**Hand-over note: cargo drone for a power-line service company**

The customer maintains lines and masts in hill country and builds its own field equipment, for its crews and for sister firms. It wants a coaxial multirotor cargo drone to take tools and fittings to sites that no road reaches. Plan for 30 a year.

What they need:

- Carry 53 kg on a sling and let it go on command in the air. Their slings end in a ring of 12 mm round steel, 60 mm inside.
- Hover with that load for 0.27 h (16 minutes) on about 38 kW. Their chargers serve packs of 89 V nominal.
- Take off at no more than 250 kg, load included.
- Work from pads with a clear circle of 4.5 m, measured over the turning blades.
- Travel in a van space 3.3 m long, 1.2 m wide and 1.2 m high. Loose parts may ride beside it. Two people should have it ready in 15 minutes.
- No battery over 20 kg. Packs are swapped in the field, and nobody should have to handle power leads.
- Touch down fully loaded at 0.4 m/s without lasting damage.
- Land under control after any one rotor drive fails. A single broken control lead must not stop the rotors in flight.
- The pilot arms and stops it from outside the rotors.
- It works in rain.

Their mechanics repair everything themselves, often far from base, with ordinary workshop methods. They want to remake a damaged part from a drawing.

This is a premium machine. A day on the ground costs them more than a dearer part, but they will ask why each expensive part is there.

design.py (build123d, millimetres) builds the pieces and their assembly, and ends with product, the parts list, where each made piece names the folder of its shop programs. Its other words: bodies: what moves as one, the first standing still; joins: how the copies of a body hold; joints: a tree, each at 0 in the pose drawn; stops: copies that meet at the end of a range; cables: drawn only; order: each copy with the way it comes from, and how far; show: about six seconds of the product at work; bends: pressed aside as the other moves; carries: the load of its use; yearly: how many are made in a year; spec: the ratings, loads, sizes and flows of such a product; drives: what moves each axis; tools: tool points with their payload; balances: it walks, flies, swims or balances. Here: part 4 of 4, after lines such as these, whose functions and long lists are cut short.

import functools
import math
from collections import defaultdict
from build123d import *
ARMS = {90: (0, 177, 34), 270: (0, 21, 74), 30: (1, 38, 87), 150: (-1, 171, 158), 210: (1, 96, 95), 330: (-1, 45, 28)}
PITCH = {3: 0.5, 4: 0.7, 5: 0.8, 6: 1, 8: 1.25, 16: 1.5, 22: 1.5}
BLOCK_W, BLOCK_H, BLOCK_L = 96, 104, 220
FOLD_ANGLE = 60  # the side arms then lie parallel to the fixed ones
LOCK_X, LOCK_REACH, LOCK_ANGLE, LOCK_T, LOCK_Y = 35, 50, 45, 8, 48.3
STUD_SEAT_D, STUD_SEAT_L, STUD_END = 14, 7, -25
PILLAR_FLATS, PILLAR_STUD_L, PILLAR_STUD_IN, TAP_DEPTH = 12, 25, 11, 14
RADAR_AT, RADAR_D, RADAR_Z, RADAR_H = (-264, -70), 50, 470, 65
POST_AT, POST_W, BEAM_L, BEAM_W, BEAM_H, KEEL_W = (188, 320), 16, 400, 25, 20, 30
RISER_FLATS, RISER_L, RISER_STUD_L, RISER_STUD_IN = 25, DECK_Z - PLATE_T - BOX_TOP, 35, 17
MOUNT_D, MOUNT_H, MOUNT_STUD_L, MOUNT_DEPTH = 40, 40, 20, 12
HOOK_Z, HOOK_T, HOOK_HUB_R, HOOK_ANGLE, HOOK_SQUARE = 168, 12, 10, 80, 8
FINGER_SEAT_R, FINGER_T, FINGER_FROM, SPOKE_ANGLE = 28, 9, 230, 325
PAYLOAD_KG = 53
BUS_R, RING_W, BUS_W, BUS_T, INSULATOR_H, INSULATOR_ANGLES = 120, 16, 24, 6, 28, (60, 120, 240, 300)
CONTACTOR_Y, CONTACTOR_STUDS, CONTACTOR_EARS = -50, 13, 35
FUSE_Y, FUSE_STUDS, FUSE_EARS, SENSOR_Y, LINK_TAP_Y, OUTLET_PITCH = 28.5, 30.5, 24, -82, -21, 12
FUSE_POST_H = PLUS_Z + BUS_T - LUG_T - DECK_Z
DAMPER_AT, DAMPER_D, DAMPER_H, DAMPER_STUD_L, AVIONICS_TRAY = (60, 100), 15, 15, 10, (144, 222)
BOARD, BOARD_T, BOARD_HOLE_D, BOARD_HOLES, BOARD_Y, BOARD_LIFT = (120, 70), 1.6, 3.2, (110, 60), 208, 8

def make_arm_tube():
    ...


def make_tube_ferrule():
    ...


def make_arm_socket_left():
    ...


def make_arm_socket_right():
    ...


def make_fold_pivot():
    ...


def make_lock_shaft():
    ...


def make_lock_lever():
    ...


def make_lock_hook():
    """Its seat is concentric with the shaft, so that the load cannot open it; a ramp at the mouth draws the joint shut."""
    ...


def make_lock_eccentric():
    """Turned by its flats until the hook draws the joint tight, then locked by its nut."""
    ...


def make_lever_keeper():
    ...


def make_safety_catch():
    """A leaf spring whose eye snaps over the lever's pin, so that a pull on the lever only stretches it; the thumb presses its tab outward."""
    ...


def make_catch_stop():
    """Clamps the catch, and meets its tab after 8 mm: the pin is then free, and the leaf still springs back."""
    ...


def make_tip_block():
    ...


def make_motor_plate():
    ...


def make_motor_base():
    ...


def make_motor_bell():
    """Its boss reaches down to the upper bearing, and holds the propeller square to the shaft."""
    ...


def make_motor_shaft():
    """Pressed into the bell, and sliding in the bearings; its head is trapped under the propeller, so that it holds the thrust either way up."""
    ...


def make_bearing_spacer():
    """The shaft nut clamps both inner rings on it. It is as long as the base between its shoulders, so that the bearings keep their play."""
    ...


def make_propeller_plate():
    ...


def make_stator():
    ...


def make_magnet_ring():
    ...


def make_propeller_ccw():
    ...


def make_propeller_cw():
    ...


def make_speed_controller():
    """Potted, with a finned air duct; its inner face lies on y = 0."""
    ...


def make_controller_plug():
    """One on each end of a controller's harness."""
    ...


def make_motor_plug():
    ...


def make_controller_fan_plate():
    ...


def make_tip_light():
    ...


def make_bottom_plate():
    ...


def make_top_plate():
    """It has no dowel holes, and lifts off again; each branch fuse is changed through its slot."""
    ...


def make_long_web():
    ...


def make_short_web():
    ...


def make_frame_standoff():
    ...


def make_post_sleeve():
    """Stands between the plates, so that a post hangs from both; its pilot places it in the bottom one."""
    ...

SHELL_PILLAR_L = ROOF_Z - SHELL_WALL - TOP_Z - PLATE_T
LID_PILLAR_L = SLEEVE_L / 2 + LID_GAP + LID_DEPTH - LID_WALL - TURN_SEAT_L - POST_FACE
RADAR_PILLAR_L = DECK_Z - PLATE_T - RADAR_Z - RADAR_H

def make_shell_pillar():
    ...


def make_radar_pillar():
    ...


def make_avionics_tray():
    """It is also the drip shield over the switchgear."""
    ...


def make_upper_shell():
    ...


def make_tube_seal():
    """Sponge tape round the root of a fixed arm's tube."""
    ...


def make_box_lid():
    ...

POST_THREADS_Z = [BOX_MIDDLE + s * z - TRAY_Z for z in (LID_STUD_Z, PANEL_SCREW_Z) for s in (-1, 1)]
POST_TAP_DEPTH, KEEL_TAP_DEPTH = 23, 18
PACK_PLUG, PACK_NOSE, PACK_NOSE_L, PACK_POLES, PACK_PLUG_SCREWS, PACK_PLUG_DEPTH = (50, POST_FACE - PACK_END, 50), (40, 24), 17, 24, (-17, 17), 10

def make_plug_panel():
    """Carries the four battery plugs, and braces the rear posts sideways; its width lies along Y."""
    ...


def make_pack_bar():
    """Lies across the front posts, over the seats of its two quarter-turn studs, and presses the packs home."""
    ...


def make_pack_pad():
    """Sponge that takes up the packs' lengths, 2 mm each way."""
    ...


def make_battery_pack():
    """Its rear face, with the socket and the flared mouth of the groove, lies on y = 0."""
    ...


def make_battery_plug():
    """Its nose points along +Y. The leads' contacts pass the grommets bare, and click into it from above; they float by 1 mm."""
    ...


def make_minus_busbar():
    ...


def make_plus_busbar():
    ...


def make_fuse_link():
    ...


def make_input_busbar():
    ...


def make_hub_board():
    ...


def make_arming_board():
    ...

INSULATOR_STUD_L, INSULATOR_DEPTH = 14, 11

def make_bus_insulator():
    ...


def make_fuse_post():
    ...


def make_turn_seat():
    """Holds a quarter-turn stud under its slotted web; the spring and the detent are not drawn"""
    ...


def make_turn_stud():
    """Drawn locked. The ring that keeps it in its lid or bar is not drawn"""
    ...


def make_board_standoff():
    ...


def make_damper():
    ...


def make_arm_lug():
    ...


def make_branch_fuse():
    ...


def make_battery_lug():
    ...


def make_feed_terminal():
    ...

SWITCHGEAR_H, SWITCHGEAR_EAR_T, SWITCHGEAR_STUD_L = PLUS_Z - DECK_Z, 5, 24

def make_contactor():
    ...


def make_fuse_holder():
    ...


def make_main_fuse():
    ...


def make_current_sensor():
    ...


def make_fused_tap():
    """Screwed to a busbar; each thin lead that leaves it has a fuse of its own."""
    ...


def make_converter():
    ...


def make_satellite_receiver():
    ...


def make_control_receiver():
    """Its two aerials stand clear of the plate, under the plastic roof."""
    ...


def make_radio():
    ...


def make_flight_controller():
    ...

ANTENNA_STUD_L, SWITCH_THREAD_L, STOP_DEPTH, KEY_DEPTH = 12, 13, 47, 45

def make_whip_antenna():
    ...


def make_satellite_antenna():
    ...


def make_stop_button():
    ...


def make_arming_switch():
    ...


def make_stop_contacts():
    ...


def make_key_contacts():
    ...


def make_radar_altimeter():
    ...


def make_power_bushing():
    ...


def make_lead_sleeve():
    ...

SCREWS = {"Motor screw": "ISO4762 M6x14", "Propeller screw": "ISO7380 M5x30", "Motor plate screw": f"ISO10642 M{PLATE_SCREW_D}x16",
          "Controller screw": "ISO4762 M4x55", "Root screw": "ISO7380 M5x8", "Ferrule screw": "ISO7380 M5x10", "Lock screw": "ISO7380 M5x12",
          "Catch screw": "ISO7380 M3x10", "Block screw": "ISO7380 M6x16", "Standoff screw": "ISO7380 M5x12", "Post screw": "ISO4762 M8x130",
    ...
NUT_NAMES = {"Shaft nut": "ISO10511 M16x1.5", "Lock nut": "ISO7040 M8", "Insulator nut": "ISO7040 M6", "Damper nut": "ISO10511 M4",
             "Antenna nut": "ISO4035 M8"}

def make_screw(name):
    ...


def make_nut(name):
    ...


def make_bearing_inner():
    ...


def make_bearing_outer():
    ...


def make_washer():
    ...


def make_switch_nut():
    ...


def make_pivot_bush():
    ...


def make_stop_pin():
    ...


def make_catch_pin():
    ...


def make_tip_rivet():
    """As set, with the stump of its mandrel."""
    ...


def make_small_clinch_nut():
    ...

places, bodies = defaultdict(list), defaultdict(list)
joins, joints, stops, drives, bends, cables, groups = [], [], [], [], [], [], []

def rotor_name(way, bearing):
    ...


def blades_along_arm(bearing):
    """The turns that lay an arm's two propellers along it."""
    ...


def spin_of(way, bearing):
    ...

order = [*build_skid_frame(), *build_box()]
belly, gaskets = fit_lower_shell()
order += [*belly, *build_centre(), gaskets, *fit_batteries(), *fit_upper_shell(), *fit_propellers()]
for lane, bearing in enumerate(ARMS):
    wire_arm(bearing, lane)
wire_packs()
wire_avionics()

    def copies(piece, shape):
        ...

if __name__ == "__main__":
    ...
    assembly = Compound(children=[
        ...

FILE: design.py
        *copies("Tube seal", make_tube_seal()),  # Tube seal
        *copies("Radar altimeter", make_radar_altimeter()),  # Radar altimeter
        *copies("Radar pillar", make_radar_pillar()),  # Radar pillar
        *copies("Bottom plate", make_bottom_plate()),  # Bottom plate
        *copies("Block screw", make_screw("Block screw")),  # Block screw
        *copies("Frame standoff", make_frame_standoff()),  # Frame standoff
        *copies("Standoff screw", make_screw("Standoff screw")),  # Standoff screw
        *copies("Power bushing", make_power_bushing()),  # Power bushing
        *copies("Contactor", make_contactor()),  # Contactor
        *copies("Fuse holder", make_fuse_holder()),  # Fuse holder
        *copies("Switchgear screw", make_screw("Switchgear screw")),  # Switchgear screw

        *copies("Bus insulator", make_bus_insulator()),  # Bus insulator
        *copies("Terminal screw", make_screw("Terminal screw")),  # Terminal screw
        *copies("Minus busbar", make_minus_busbar()),  # Minus busbar
        *copies("Arm lug", make_arm_lug()),  # Arm lug
        *copies("Battery lug", make_battery_lug()),  # Battery lug
        *copies("Feed terminal", make_feed_terminal()),  # Feed terminal
        *copies("Feed screw", make_screw("Feed screw")),  # Feed screw
        *copies("Plus busbar", make_plus_busbar()),  # Plus busbar
        *copies("Insulator nut", make_nut("Insulator nut")),  # Insulator nut
        *copies("Fuse post", make_fuse_post()),  # Fuse post
        *copies("Branch fuse", make_branch_fuse()),  # Branch fuse
        *copies("Fuse link", make_fuse_link()),  # Fuse link
        *copies("Input busbar", make_input_busbar()),  # Input busbar
        *copies("Main fuse", make_main_fuse()),  # Main fuse
        *copies("Lock nut", make_nut("Lock nut")),  # Lock nut
        *copies("Fused tap", make_fused_tap()),  # Fused tap
        *copies("Current sensor", make_current_sensor()),  # Current sensor
        *copies("Busbar screw", make_screw("Busbar screw")),  # Busbar screw
        *copies("Long web", make_long_web()),  # Long web
        *copies("Short web", make_short_web()),  # Short web
        *copies("Post sleeve", make_post_sleeve()),  # Post sleeve
        *copies("Post screw", make_screw("Post screw")),  # Post screw
        *copies("Top plate", make_top_plate()),  # Top plate
        *copies("Small clinch nut", make_small_clinch_nut()),  # Small clinch nut
        *copies("Converter", make_converter()),  # Converter
        *copies("Satellite receiver", make_satellite_receiver()),  # Satellite receiver
        *copies("Radio", make_radio()),  # Radio
        *copies("Control receiver", make_control_receiver()),  # Control receiver
        *copies("Avionics screw", make_screw("Avionics screw")),  # Avionics screw
        *copies("Board standoff", make_board_standoff()),  # Board standoff
        *copies("Hub board", make_hub_board()),  # Hub board
        *copies("Arming board", make_arming_board()),  # Arming board
        *copies("Damper", make_damper()),  # Damper
        *copies("Avionics tray", make_avionics_tray()),  # Avionics tray
        *copies("Damper nut", make_nut("Damper nut")),  # Damper nut
        *copies("Flight controller", make_flight_controller()),  # Flight controller
        *copies("Shell pillar", make_shell_pillar()),  # Shell pillar
        *copies("Arm tube", make_arm_tube()),  # Arm tube
        *copies("Tip block", make_tip_block()),  # Tip block
        *copies("Tip rivet", make_tip_rivet()),  # Tip rivet
        *copies("Tip light", make_tip_light()),  # Tip light
        *copies("Motor base", make_motor_base()),  # Motor base
        *copies("Stator", make_stator()),  # Stator
        *copies("Motor bell", make_motor_bell()),  # Motor bell
        *copies("Magnet ring", make_magnet_ring()),  # Magnet ring
        *copies("Motor shaft", make_motor_shaft()),  # Motor shaft
        *copies("Bearing outer", make_bearing_outer()),  # Bearing outer
        *copies("Bearing inner", make_bearing_inner()),  # Bearing inner
        *copies("Bearing spacer", make_bearing_spacer()),  # Bearing spacer
        *copies("Shaft nut", make_nut("Shaft nut")),  # Shaft nut
        *copies("Motor plate", make_motor_plate()),  # Motor plate
        *copies("Motor screw", make_screw("Motor screw")),  # Motor screw
        *copies("Lead sleeve", make_lead_sleeve()),  # Lead sleeve
        *copies("Motor plate screw", make_screw("Motor plate screw")),  # Motor plate screw
        *copies("Speed controller", make_speed_controller()),  # Speed controller
        *copies("Controller fan plate", make_controller_fan_plate()),  # Controller fan plate
        *copies("Controller plug", make_controller_plug()),  # Controller plug
        *copies("Motor plug", make_motor_plug()),  # Motor plug
        *copies("Controller screw", make_screw("Controller screw")),  # Controller screw
        *copies("Root screw", make_screw("Root screw")),  # Root screw
        *copies("Ferrule screw", make_screw("Ferrule screw")),  # Ferrule screw
        *copies("Arm socket left", make_arm_socket_left()),  # Arm socket left
        *copies("Tube ferrule", make_tube_ferrule()),  # Tube ferrule
        *copies("Lever keeper", make_lever_keeper()),  # Lever keeper
        *copies("Safety catch", make_safety_catch()),  # Safety catch
        *copies("Catch stop", make_catch_stop()),  # Catch stop
        *copies("Catch pin", make_catch_pin()),  # Catch pin
        *copies("Pivot bush", make_pivot_bush()),  # Pivot bush
        *copies("Stop pin", make_stop_pin()),  # Stop pin
        *copies("Lock shaft", make_lock_shaft()),  # Lock shaft
        *copies("Lock lever", make_lock_lever()),  # Lock lever
        *copies("Lock hook", make_lock_hook()),  # Lock hook
        *copies("Lock screw", make_screw("Lock screw")),  # Lock screw
        *copies("Catch screw", make_screw("Catch screw")),  # Catch screw
        *copies("Lock eccentric", make_lock_eccentric()),  # Lock eccentric
        *copies("Fold pivot", make_fold_pivot()),  # Fold pivot
        *copies("Washer", make_washer()),  # Washer
        *copies("Arm socket right", make_arm_socket_right()),  # Arm socket right
        *copies("Battery pack", make_battery_pack()),  # Battery pack
        *copies("Battery plug", make_battery_plug()),  # Battery plug
        *copies("Plug panel", make_plug_panel()),  # Plug panel
        *copies("Plug screw", make_screw("Plug screw")),  # Plug screw
        *copies("Panel screw", make_screw("Panel screw")),  # Panel screw
        *copies("Pack bar", make_pack_bar()),  # Pack bar
        *copies("Pack pad", make_pack_pad()),  # Pack pad
        *copies("Turn seat", make_turn_seat()),  # Turn seat
        *copies("Turn stud", make_turn_stud()),  # Turn stud
        *copies("Box lid", make_box_lid()),  # Box lid
        *copies("Upper shell", make_upper_shell()),  # Upper shell
        *copies("Whip antenna", make_whip_antenna()),  # Whip antenna
        *copies("Satellite antenna", make_satellite_antenna()),  # Satellite antenna
        *copies("Antenna nut", make_nut("Antenna nut")),  # Antenna nut
        *copies("Stop button", make_stop_button()),  # Stop button
        *copies("Arming switch", make_arming_switch()),  # Arming switch
        *copies("Switch nut", make_switch_nut()),  # Switch nut
        *copies("Stop contacts", make_stop_contacts()),  # Stop contacts
        *copies("Key contacts", make_key_contacts()),  # Key contacts
        *copies("Propeller CW", make_propeller_cw()),  # Propeller CW
        *copies("Propeller plate", make_propeller_plate()),  # Propeller plate
        *copies("Propeller screw", make_screw("Propeller screw")),  # Propeller screw
        *copies("Propeller CCW", make_propeller_ccw()),  # Propeller CCW
    ])


def made(piece, material, finish, **more):
    return {piece: {"folder": piece.lower().replace(" ", "_"), "material": material, "finish": finish, **more}}


def bought(piece, name, material, finish, grams, **more):
    return {piece: {"bought": name, "material": material, "finish": finish, "grams": grams, **more}}


def thread(d, start, end, male=False, at=(0, 0)):
    return {"male": male, "d": d, "pitch": PITCH[d], "from": [*at, start], "to": [*at, end]}


def end_threads(length, d=5, depth=TAP_DEPTH):
    return [thread(d, 0, depth), thread(d, length, length - depth)]


def threads_along_y(d, start, end, spots):
    return [{"male": False, "d": d, "pitch": PITCH[d], "from": [x, start, z], "to": [x, end, z]} for x, z in spots]


def spacer_threads(height, d, stud, depth):
    return [thread(d, 0, -stud, male=True), thread(d, height, height - depth)]


def stud_threads(studs):
    return [thread(8, SWITCHGEAR_H, SWITCHGEAR_H + SWITCHGEAR_STUD_L, male=True, at=(0, s * studs)) for s in (-1, 1)]


RED, BRIGHT, BLACK = "#e01a30 paint", "aluminium", "black anodised"
AL6061, AL7075, AL5052, STAINLESS, S355 = "aluminium 6061-T6", "aluminium 7075-T6", "aluminium 5052-H32", "stainless steel 303", "structural steel S355"
ALLOY_STEEL = "alloy steel 42CrMo4"  # its bar is bought quenched and tempered to 30 HRC
CONTROLLER = "speed controller 24S 120 A, field-oriented, PWM and CAN, potted, with fan and 12 V outlet"
WINDING = "frameless outrunner motor 83 x 54, 24 slots, 28 poles, 35 KV, 89 V, 14.8 N m, 27 N m peak"
SERVO = "geared servo actuator 12 V 36 W, CAN, 15 N m, with position sensor"
GASKET, TAPE = "self-adhesive sponge T-profile 24 x 5", "self-adhesive sponge tape"
STOP_BUTTON = "emergency stop button 22 mm, 30 mm mushroom, IP65 with panel gasket, 24 V 3 A, 1 NC and 1 NO"
KEY_SWITCH = "key switch 22 mm, IP65 with panel gasket, 24 V 3 A, 2 NO and 1 NC"
PACK = "lithium battery pack 24S 88.8 V 35 Ah, 420 A peak, with protection, thermistor, 400 A fuse, soft-start switch and CAN"
BUSH = "mild steel strip with sintered bronze and PTFE lining"
FOLDING = [bearing for bearing, (side, _, _) in ARMS.items() if side]
PARKED = {name: angle for bearing in ARMS for name, angle in blades_along_arm(bearing).items()}


def spun(turns):
    return {rotor_name(way, bearing): spin_of(way, bearing) * 360 * turns for bearing in ARMS for way in (1, -1)}


def levers(angle):
    return {f"lock {bearing}": angle for bearing in FOLDING}


def folds(angle):
    return {f"fold {bearing}": angle for bearing in FOLDING}


product = {
    "name": "Coaxial six-arm cargo drone",
    "yearly": 30,
    "pieces": {
        **made("Upper shell", "ASA", RED), **made("Lower shell", "ASA", RED), **made("Box lid", "ASA", RED), **made("Box sleeve", AL5052, RED),
        **made("Arm tube", AL5052, RED), **made("Tube ferrule", AL6061, BRIGHT), **made("Tip block", AL6061, "#b01424 paint"),
        **made("Arm socket left", AL7075, BRIGHT), **made("Arm socket right", AL7075, BRIGHT), **made("Hinge block", AL7075, BRIGHT),
        **made("Root socket", AL7075, BRIGHT), **made("Fold pivot", ALLOY_STEEL, "nickel"), **made("Lock shaft", ALLOY_STEEL, "nickel"),
        **made("Lock eccentric", ALLOY_STEEL, "zinc steel", threads=[thread(8, -STUD_SEAT_L - 2.5, STUD_END, male=True)]),
        **made("Lock lever", AL6061, RED), **made("Lock hook", ALLOY_STEEL, "zinc steel"), **made("Lever keeper", AL6061, BRIGHT),
        **made("Safety catch", "stainless spring steel 301", "stainless steel", flexible=True), **made("Catch stop", AL6061, BRIGHT),
        **made("Motor plate", AL6061, BRIGHT), **made("Motor base", AL6061, BRIGHT), **made("Motor bell", AL6061, BRIGHT),
        **made("Motor shaft", STAINLESS, "stainless steel"), **made("Bearing spacer", AL6061, BRIGHT), **made("Propeller plate", AL6061, BLACK),
        **made("Top plate", AL6061, BLACK), **made("Bottom plate", AL6061, BLACK), **made("Long web", AL6061, BLACK), **made("Short web", AL6061, BLACK),
        **made("Frame standoff", AL6061, BRIGHT, threads=end_threads(BLOCK_H)), **made("Post sleeve", AL6061, BRIGHT),
        **made("Shell pillar", AL6061, BRIGHT, threads=end_threads(SHELL_PILLAR_L)), **made("Lid pillar", AL6061, BRIGHT, threads=end_threads(LID_PILLAR_L)),
        **made("Radar pillar", AL6061, BRIGHT, threads=end_threads(RADAR_PILLAR_L)), **made("Avionics tray", AL6061, BLACK),
        **made("Load post", AL6061, BRIGHT, threads=threads_along_y(5, -POST_W / 2, POST_W / 2, [(0, z) for z in POST_THREADS_Z])),
        **made("Deck riser", AL6061, BRIGHT, threads=end_threads(RISER_L, 8, POST_TAP_DEPTH)),
        **made("Pack rail", AL6061, BLACK), **made("Plug panel", AL5052, BLACK), **made("Pack bar", AL6061, BRIGHT),
        **made("Floor beam", AL6061, BRIGHT), **made("Keel", AL6061, BRIGHT), **made("Battery tray", AL5052, BLACK), **made("End bracket", AL5052, BLACK),
        **made("Skid", S355, RED), **made("Leg hoop", S355, RED), **made("Cross tube", S355, RED), **made("Gear lug", S355, RED),
        **made("Hook clevis", AL6061, BLACK), **made("Cargo hook", S355, "zinc steel"), **made("Hook shaft", ALLOY_STEEL, "nickel"),
        **made("Hook cover", "ASA", "#c8142a plastic"), **made("Duct bulkhead", "ABS", "black plastic"),
        **made("Minus busbar", "copper", "tin"), **made("Plus busbar", "copper", "tin"), **made("Fuse link", "copper", "tin"), **made("Input busbar", "copper", "tin"),
        **made("Hub board", "FR4", "green"), **made("Arming board", "FR4", "green"),
        **bought("Stator", WINDING, "electrical steel and copper", "copper", 1550), **bought("Magnet ring", WINDING, "steel and NdFeB", "steel", 520),
        "Bearing outer": {"bought": "BEARING 6003"}, "Bearing inner": {"bought": "BEARING 6003"},
        **bought("Propeller CCW", "carbon propeller 51 x 20 inch, CCW", "carbon fibre", "black plastic", 640),
        **bought("Propeller CW", "carbon propeller 51 x 20 inch, CW", "carbon fibre", "black plastic", 640),
        **bought("Speed controller", CONTROLLER, "aluminium", BLACK, 560), **bought("Controller fan plate", CONTROLLER, "aluminium", BRIGHT, 35),
        **bought("Controller plug", "keyed latching plug, 2 poles of 70 A, 150 A peak, and 6 signal poles", "PA6", "black plastic", 25),
        **bought("Root receptacle", "keyed panel receptacle, 2 poles of 70 A, 150 A peak, and 6 signal poles", "PA6", "black plastic", 25),
        **bought("Motor plug", "keyed latching plug, 3 poles of 60 A, 120 A peak", "PA6", "black plastic", 14),
        **bought("Tip light", "LED navigation light 12 V 1 W, M16 x 1.5, IP67", "PC", "#3a1016 plastic", 22, threads=[thread(16, 0, -7, male=True)]),
        **bought("Battery pack", PACK, "lithium cells in a case", "dark grey plastic", 15000),
        **bought("Battery plug", "keyed two-pole battery plug 175 A, 420 A peak, blind-mate, touch-proof, with 5 signal pins", "PA6", "orange plastic", 130,
                 threads=threads_along_y(4, -PACK_PLUG[1], PACK_PLUG_DEPTH - PACK_PLUG[1], [(x, 0) for x in PACK_PLUG_SCREWS])),
        **bought("Pack pad", TAPE + " 20 x 12, 350 long", "foam", "black foam", 10),
        **bought("Turn stud", "quarter-turn stud 6.5, slotted head 14, for a 2.5 mm panel, captive", "stainless steel", "stainless steel", 4),
        **bought("Turn seat", "quarter-turn receptacle with spring clip, 12 across flats, M5 stud", "stainless steel", "stainless steel", 14,
                 threads=[thread(5, 0, -10, male=True)]),
        **bought("Gear mount", "rubber buffer mount 40 x 40 M8, stud 20 mm and tapped hole, 160 N/mm", "rubber NR", "black rubber", 105,
                 threads=[thread(8, 0, MOUNT_STUD_L, male=True), thread(8, -MOUNT_H, MOUNT_DEPTH - MOUNT_H)]),
        **bought("Contactor", "sealed bistable DC contactor 500 A, 1500 A peak, self-cutting close and open coils 12 V 1.5 A", "PBT", "black plastic", 430,
                 threads=stud_threads(CONTACTOR_STUDS)),
        **bought("Fuse holder", "stud fuse holder M8, 61 mm", "PBT", "black plastic", 170, threads=stud_threads(FUSE_STUDS)),
        **bought("Main fuse", "bolt-down fuse 800 A 150 V DC, breaks 20 kA", "copper and ceramic", "tin", 240),
        **bought("Branch fuse", "fast bolt-down fuse 125 A 150 V DC, BS 88, 42 mm centres", "copper and ceramic", "tin", 25),
        **bought("Fuse post", "busbar insulator M6 x 65, stud and thread", "bakelite", "dark red plastic", 32,
                 threads=spacer_threads(FUSE_POST_H, 6, INSULATOR_STUD_L, INSULATOR_DEPTH)),
        **bought("Current sensor", "Hall current sensor 1500 A for a busbar, 12 V", "PBT", "blue plastic", 15),
        **bought("Bus insulator", "busbar insulator M6 x 28, stud and thread", "bakelite", "dark red plastic", 18,
                 threads=spacer_threads(INSULATOR_H, 6, INSULATOR_STUD_L, INSULATOR_DEPTH)),
        **bought("Arm lug", "cable lug 16 mm2, M6", "copper", "tin", 12), **bought("Battery lug", "right-angle cable lug 35 mm2, M6", "copper", "tin", 22),
        **bought("Feed terminal", "bare ring terminal 2.5 mm2, M4", "copper, tinned", "tin", 1.2),
        **bought("Fused tap", "busbar fuse block M4, four outlets with fuses 10 A 125 V DC", "PBT", "black plastic", 18),
        **bought("Converter", "DC converter 60-120 V to 12 V 8 A, with an output diode for redundancy", "aluminium", BLACK, 130),
        **bought("Flight controller", "flight controller 12 V 3 W with damped inertial unit, two supply inputs, 14 PWM outputs and two CAN ports",
                 "aluminium", "dark grey paint", 80),
        **bought("Satellite receiver", "RTK satellite receiver 12 V 1 W, with two-antenna heading", "ABS", "black plastic", 50),
        **bought("Radio", "data radio 1.4 GHz, 12 V 8 W, with fan", "aluminium", BLACK, 160),
        **bought("Control receiver", "radio control receiver 12 V 1 W, two aerials, with arm and stop contacts 3 A", "ABS", "black plastic", 40),
        **bought("Whip antenna", "whip antenna 1.4 GHz, M8 bulkhead with rubber washer, IP67", "TPU", "black plastic", 22, threads=[thread(8, 0, -ANTENNA_STUD_L, male=True)]),
        **bought("Satellite antenna", "satellite antenna and compass on a mast, M8 bulkhead with rubber washer, IP67", "ASA", "light grey plastic", 40,
                 threads=[thread(8, 0, -ANTENNA_STUD_L, male=True)]),
        **bought("Stop button", STOP_BUTTON, "PA6", "red plastic", 23, threads=[thread(22, 0, -SWITCH_THREAD_L, male=True)]),
        **bought("Arming switch", KEY_SWITCH, "PA6", "black plastic", 36, threads=[thread(22, 0, -SWITCH_THREAD_L, male=True)]),
        **bought("Stop contacts", STOP_BUTTON, "PA6", "grey plastic", 28), **bought("Key contacts", KEY_SWITCH, "PA6", "grey plastic", 20),
        **bought("Switch nut", "panel ring nut M22 x 1.5", "PA6", "grey plastic", 3, threads=[thread(22, 0, 6)]),
        **bought("Radar altimeter", "radar altimeter 24 GHz, 12 V 2 W, CAN", "ASA", "black plastic", 110, threads=[thread(5, RADAR_H, RADAR_H - TAP_DEPTH)]),
        **bought("Hook servo", SERVO, "aluminium", BLACK, 165), **bought("Servo output", SERVO, "steel", "steel", 9),
        **bought("Damper", "silicone gel damper 15 x 15 M4, two studs 10 mm, 3 N/mm", "silicone", "blue rubber", 6,
                 threads=[thread(4, 0, -DAMPER_STUD_L, male=True), thread(4, DAMPER_H, DAMPER_H + DAMPER_STUD_L, male=True)]),
        **bought("Board standoff", "brass spacer M3 x 8, stud 6, 5.5 across flats", "brass", "brass", 1.8, threads=spacer_threads(BOARD_LIFT, 3, 6, 6)),
        **bought("Power bushing", "nylon snap bushing for a 20 mm hole, head 24, panel to 3.2", "PA6", "black plastic", 0.9),
        **bought("Roof grommet", "rubber grommet, blind, for a 16 mm hole, 16 x 12, 1.5 mm panel", "rubber", "black rubber", 1.5, flexible=True),
        **bought("Signal bushing", "nylon snap bushing for a 12 mm hole, head 15.5, panel to 3.2", "PA6", "black plastic", 0.5),
        **bought("Box grommet", "rubber grommet, blind, for a 12 mm hole, 12 x 8, 1.5 mm panel", "rubber", "black rubber", 1, flexible=True),
        **bought("Lead sleeve", "silicone insulating sleeve 7.2 x 5.7, 25 long", "silicone", "black rubber", 0.4),
        **bought("Lid seal", "self-adhesive sponge L-profile 12 x 7", "foam", "#c8142a foam", 18),
        **bought("Block seal", TAPE + " 18 x 4, 460 long", "foam", "#c8142a foam", 5), **bought("Tube seal", TAPE + " 15 x 4, 300 long", "foam", "#c8142a foam", 3),
        **bought("Side gasket", GASKET + ", 230 long", "foam", "#c8142a foam", 3),
        **bought("Corner gasket left", GASKET + ", 410 long", "foam", "#c8142a foam", 5),
        **bought("Corner gasket right", GASKET + ", 410 long", "foam", "#c8142a foam", 5),
        **bought("Skid plug", "tube end plug or cap, plug for tube dia. 25 x 1-2.5", "LDPE", "#a01020 plastic", 2.9),
        **bought("Pivot bush", "flanged composite bush 12 x 14 x 12, flange 20", BUSH, "tin-plated steel", 4.9),
        **bought("Large hook bush", "plain composite bush 12 x 14 x 8", BUSH, "tin-plated steel", 2.4),
        **bought("Small hook bush", "plain composite bush 8 x 10 x 8", BUSH, "tin-plated steel", 1.7),
        **bought("Sealing washer", "sealing washer M5, 16 x 2, stainless with bonded EPDM", "stainless steel", "stainless steel", 1.4),
        **bought("Tip rivet", "blind rivet 4.8 x 10, dome, aluminium, grip 4 to 6", "aluminium AlMg3.5", "aluminium", 1.2, set=True),
        **bought("Large washer", "large washer ISO7093 M5, 15 x 1, stainless", "stainless steel", "stainless steel", 1.2),
        "Washer": {"bought": "ISO7089 M8", "finish": "stainless steel"}, "Stop pin": {"bought": "ISO2338 10x20"}, "Block dowel": {"bought": "ISO2338 6x12"},
        "Clinch nut": {"bought": "CLINCH M5"}, "Small clinch nut": {"bought": "CLINCH M4"}, "Pillar stud": {"bought": "ISO4026 M5x25", "finish": "stainless steel"},
        "Catch pin": {"bought": "ISO2338 4x10"}, "Riser stud": {"bought": "ISO4026 M8x35", "finish": "zinc steel"},
        **{piece: {"bought": name, "finish": "stainless steel"} for piece, name in {**SCREWS, **NUT_NAMES}.items()},
        "Block screw": {"bought": SCREWS["Block screw"], "finish": "zinc steel"},
    },
    "bodies": {"frame": bodies["frame"], **bodies},
    "joins": joins,
    "joints": sorted(joints, key=lambda joint: (joint["on"] != "frame", joint["name"])),
    "stops": stops,
    "bends": bends,
    "drives": drives,
    # The sling lies on the hook's finger, but the clevis keeps it under the pivot while the finger turns; so the tool point is on the clevis
    "tools": [{"on": "Hook clevis-1", "at": [0, 0, HOOK_Z - FINGER_SEAT_R], "payload_kg": PAYLOAD_KG}],
    "balances": True,
    "carries": [{"on": ["Cargo hook-1"], "newtons": round(9.81 * PAYLOAD_KG)}],
    # 89 V rail: four 24S packs, 450 A in hover and 1110 A at peak (12 x 6.5 kW at 88 % and 80 V), 278 A a pack. Each pack has its own fuse and
    #   switch, so its plug and two 35 mm2 leads are dead until the key is on; it joins the others only within 1 V of them, and stays on while it
    #   gives over 2 A. One data cable brings the key's contact to all four, and their cells' volts, amps and heat to the flight controllers,
    #   which hold the throttle within what the packs offer. Plus runs through the 800 A fuse, the contactor and the current sensor to the upper
    #   ring, minus to the lower ring. Every thin plus lead leaves its bar through a 10 A fuse.
    # Motors: each has its own 125 A fuse, two 16 mm2 leads (38 A, 92 A peak), a receptacle at the arm's root, a harness with a plug at each end,
    #   a 120 A controller, and three 8 mm2 phase leads with their own plug. A branch fuse clears long before the main one melts. There
    #   is no brake and no encoder. Each controller feeds its own fan, and the upper one also the tip light. Through a fold each harness runs in a
    #   stiff conduit, which pushes it back into the tube.
    # Commands: flight controller 1 has a PWM line to each controller. Flight controller 2 has the drive CAN bus, one line of 26 m with 120 ohms at
    #   each end, which runs out along each arm to the upper controller and back from the lower. A controller follows CAN when its pulses stop.
    #   Radio, radar, hook servo and packs are on a second CAN bus, at 250 kbit/s.
    # 12 V rail, 2.5 A and 7 A at peak: two 8 A converters, fed from the link between fuse and contactor, so that they run while the drives are
    #   cut. Each feeds one flight controller directly, and the hub board, whose fused outlets feed both flight controllers again, the control
    #   receiver, the radio with its fan, the radar, the hook servo and the arming board. The control receiver has a lead to each flight
    #   controller; these feed the satellite receivers and the current sensor.
    # Heading: a lead joins the two satellite receivers, whose antennas stand 360 apart. The compasses are in the masts' heads, where the hover
    #   current leaves 9 and 22 uT, which are taken out by the measured current.
    # Stop circuit: the contactor is bistable, so no broken lead, bounce or dip of the 12 V can drop it. It closes only while stop button, key and
    #   the receiver's arm contact are all made, so the pilot arms from outside the rotors: the arming board then sounds its buzzer, precharges the
    #   upper ring through two PTC resistors, and feeds the close coil once the ring has 91 % of the packs' voltage. Stop button, key or remote
    #   stop each break that chain and make a second contact; both together, for 0.15 s, feed the open coil and cut all twelve drives.
    "cables": cables,
    "order": groups + order,
    "show": [{"move": spun(3), "seconds": 1.5, "steady": True}, {"move": {**spun(5), "hook": HOOK_ANGLE}, "seconds": 1, "steady": True},
             {"move": {**{name: spun(6)[name] + angle for name, angle in PARKED.items()}, "hook": 0, **levers(LOCK_ANGLE)}, "seconds": 1},
             {"move": folds(FOLD_ANGLE), "seconds": 1.2}, {"move": folds(0), "seconds": 1.2}, {"move": levers(0), "seconds": 0.4}],
    "spec": {"grams": 179000, "volts": 89, "watts": 38000, "run_hours": 0.27},
}
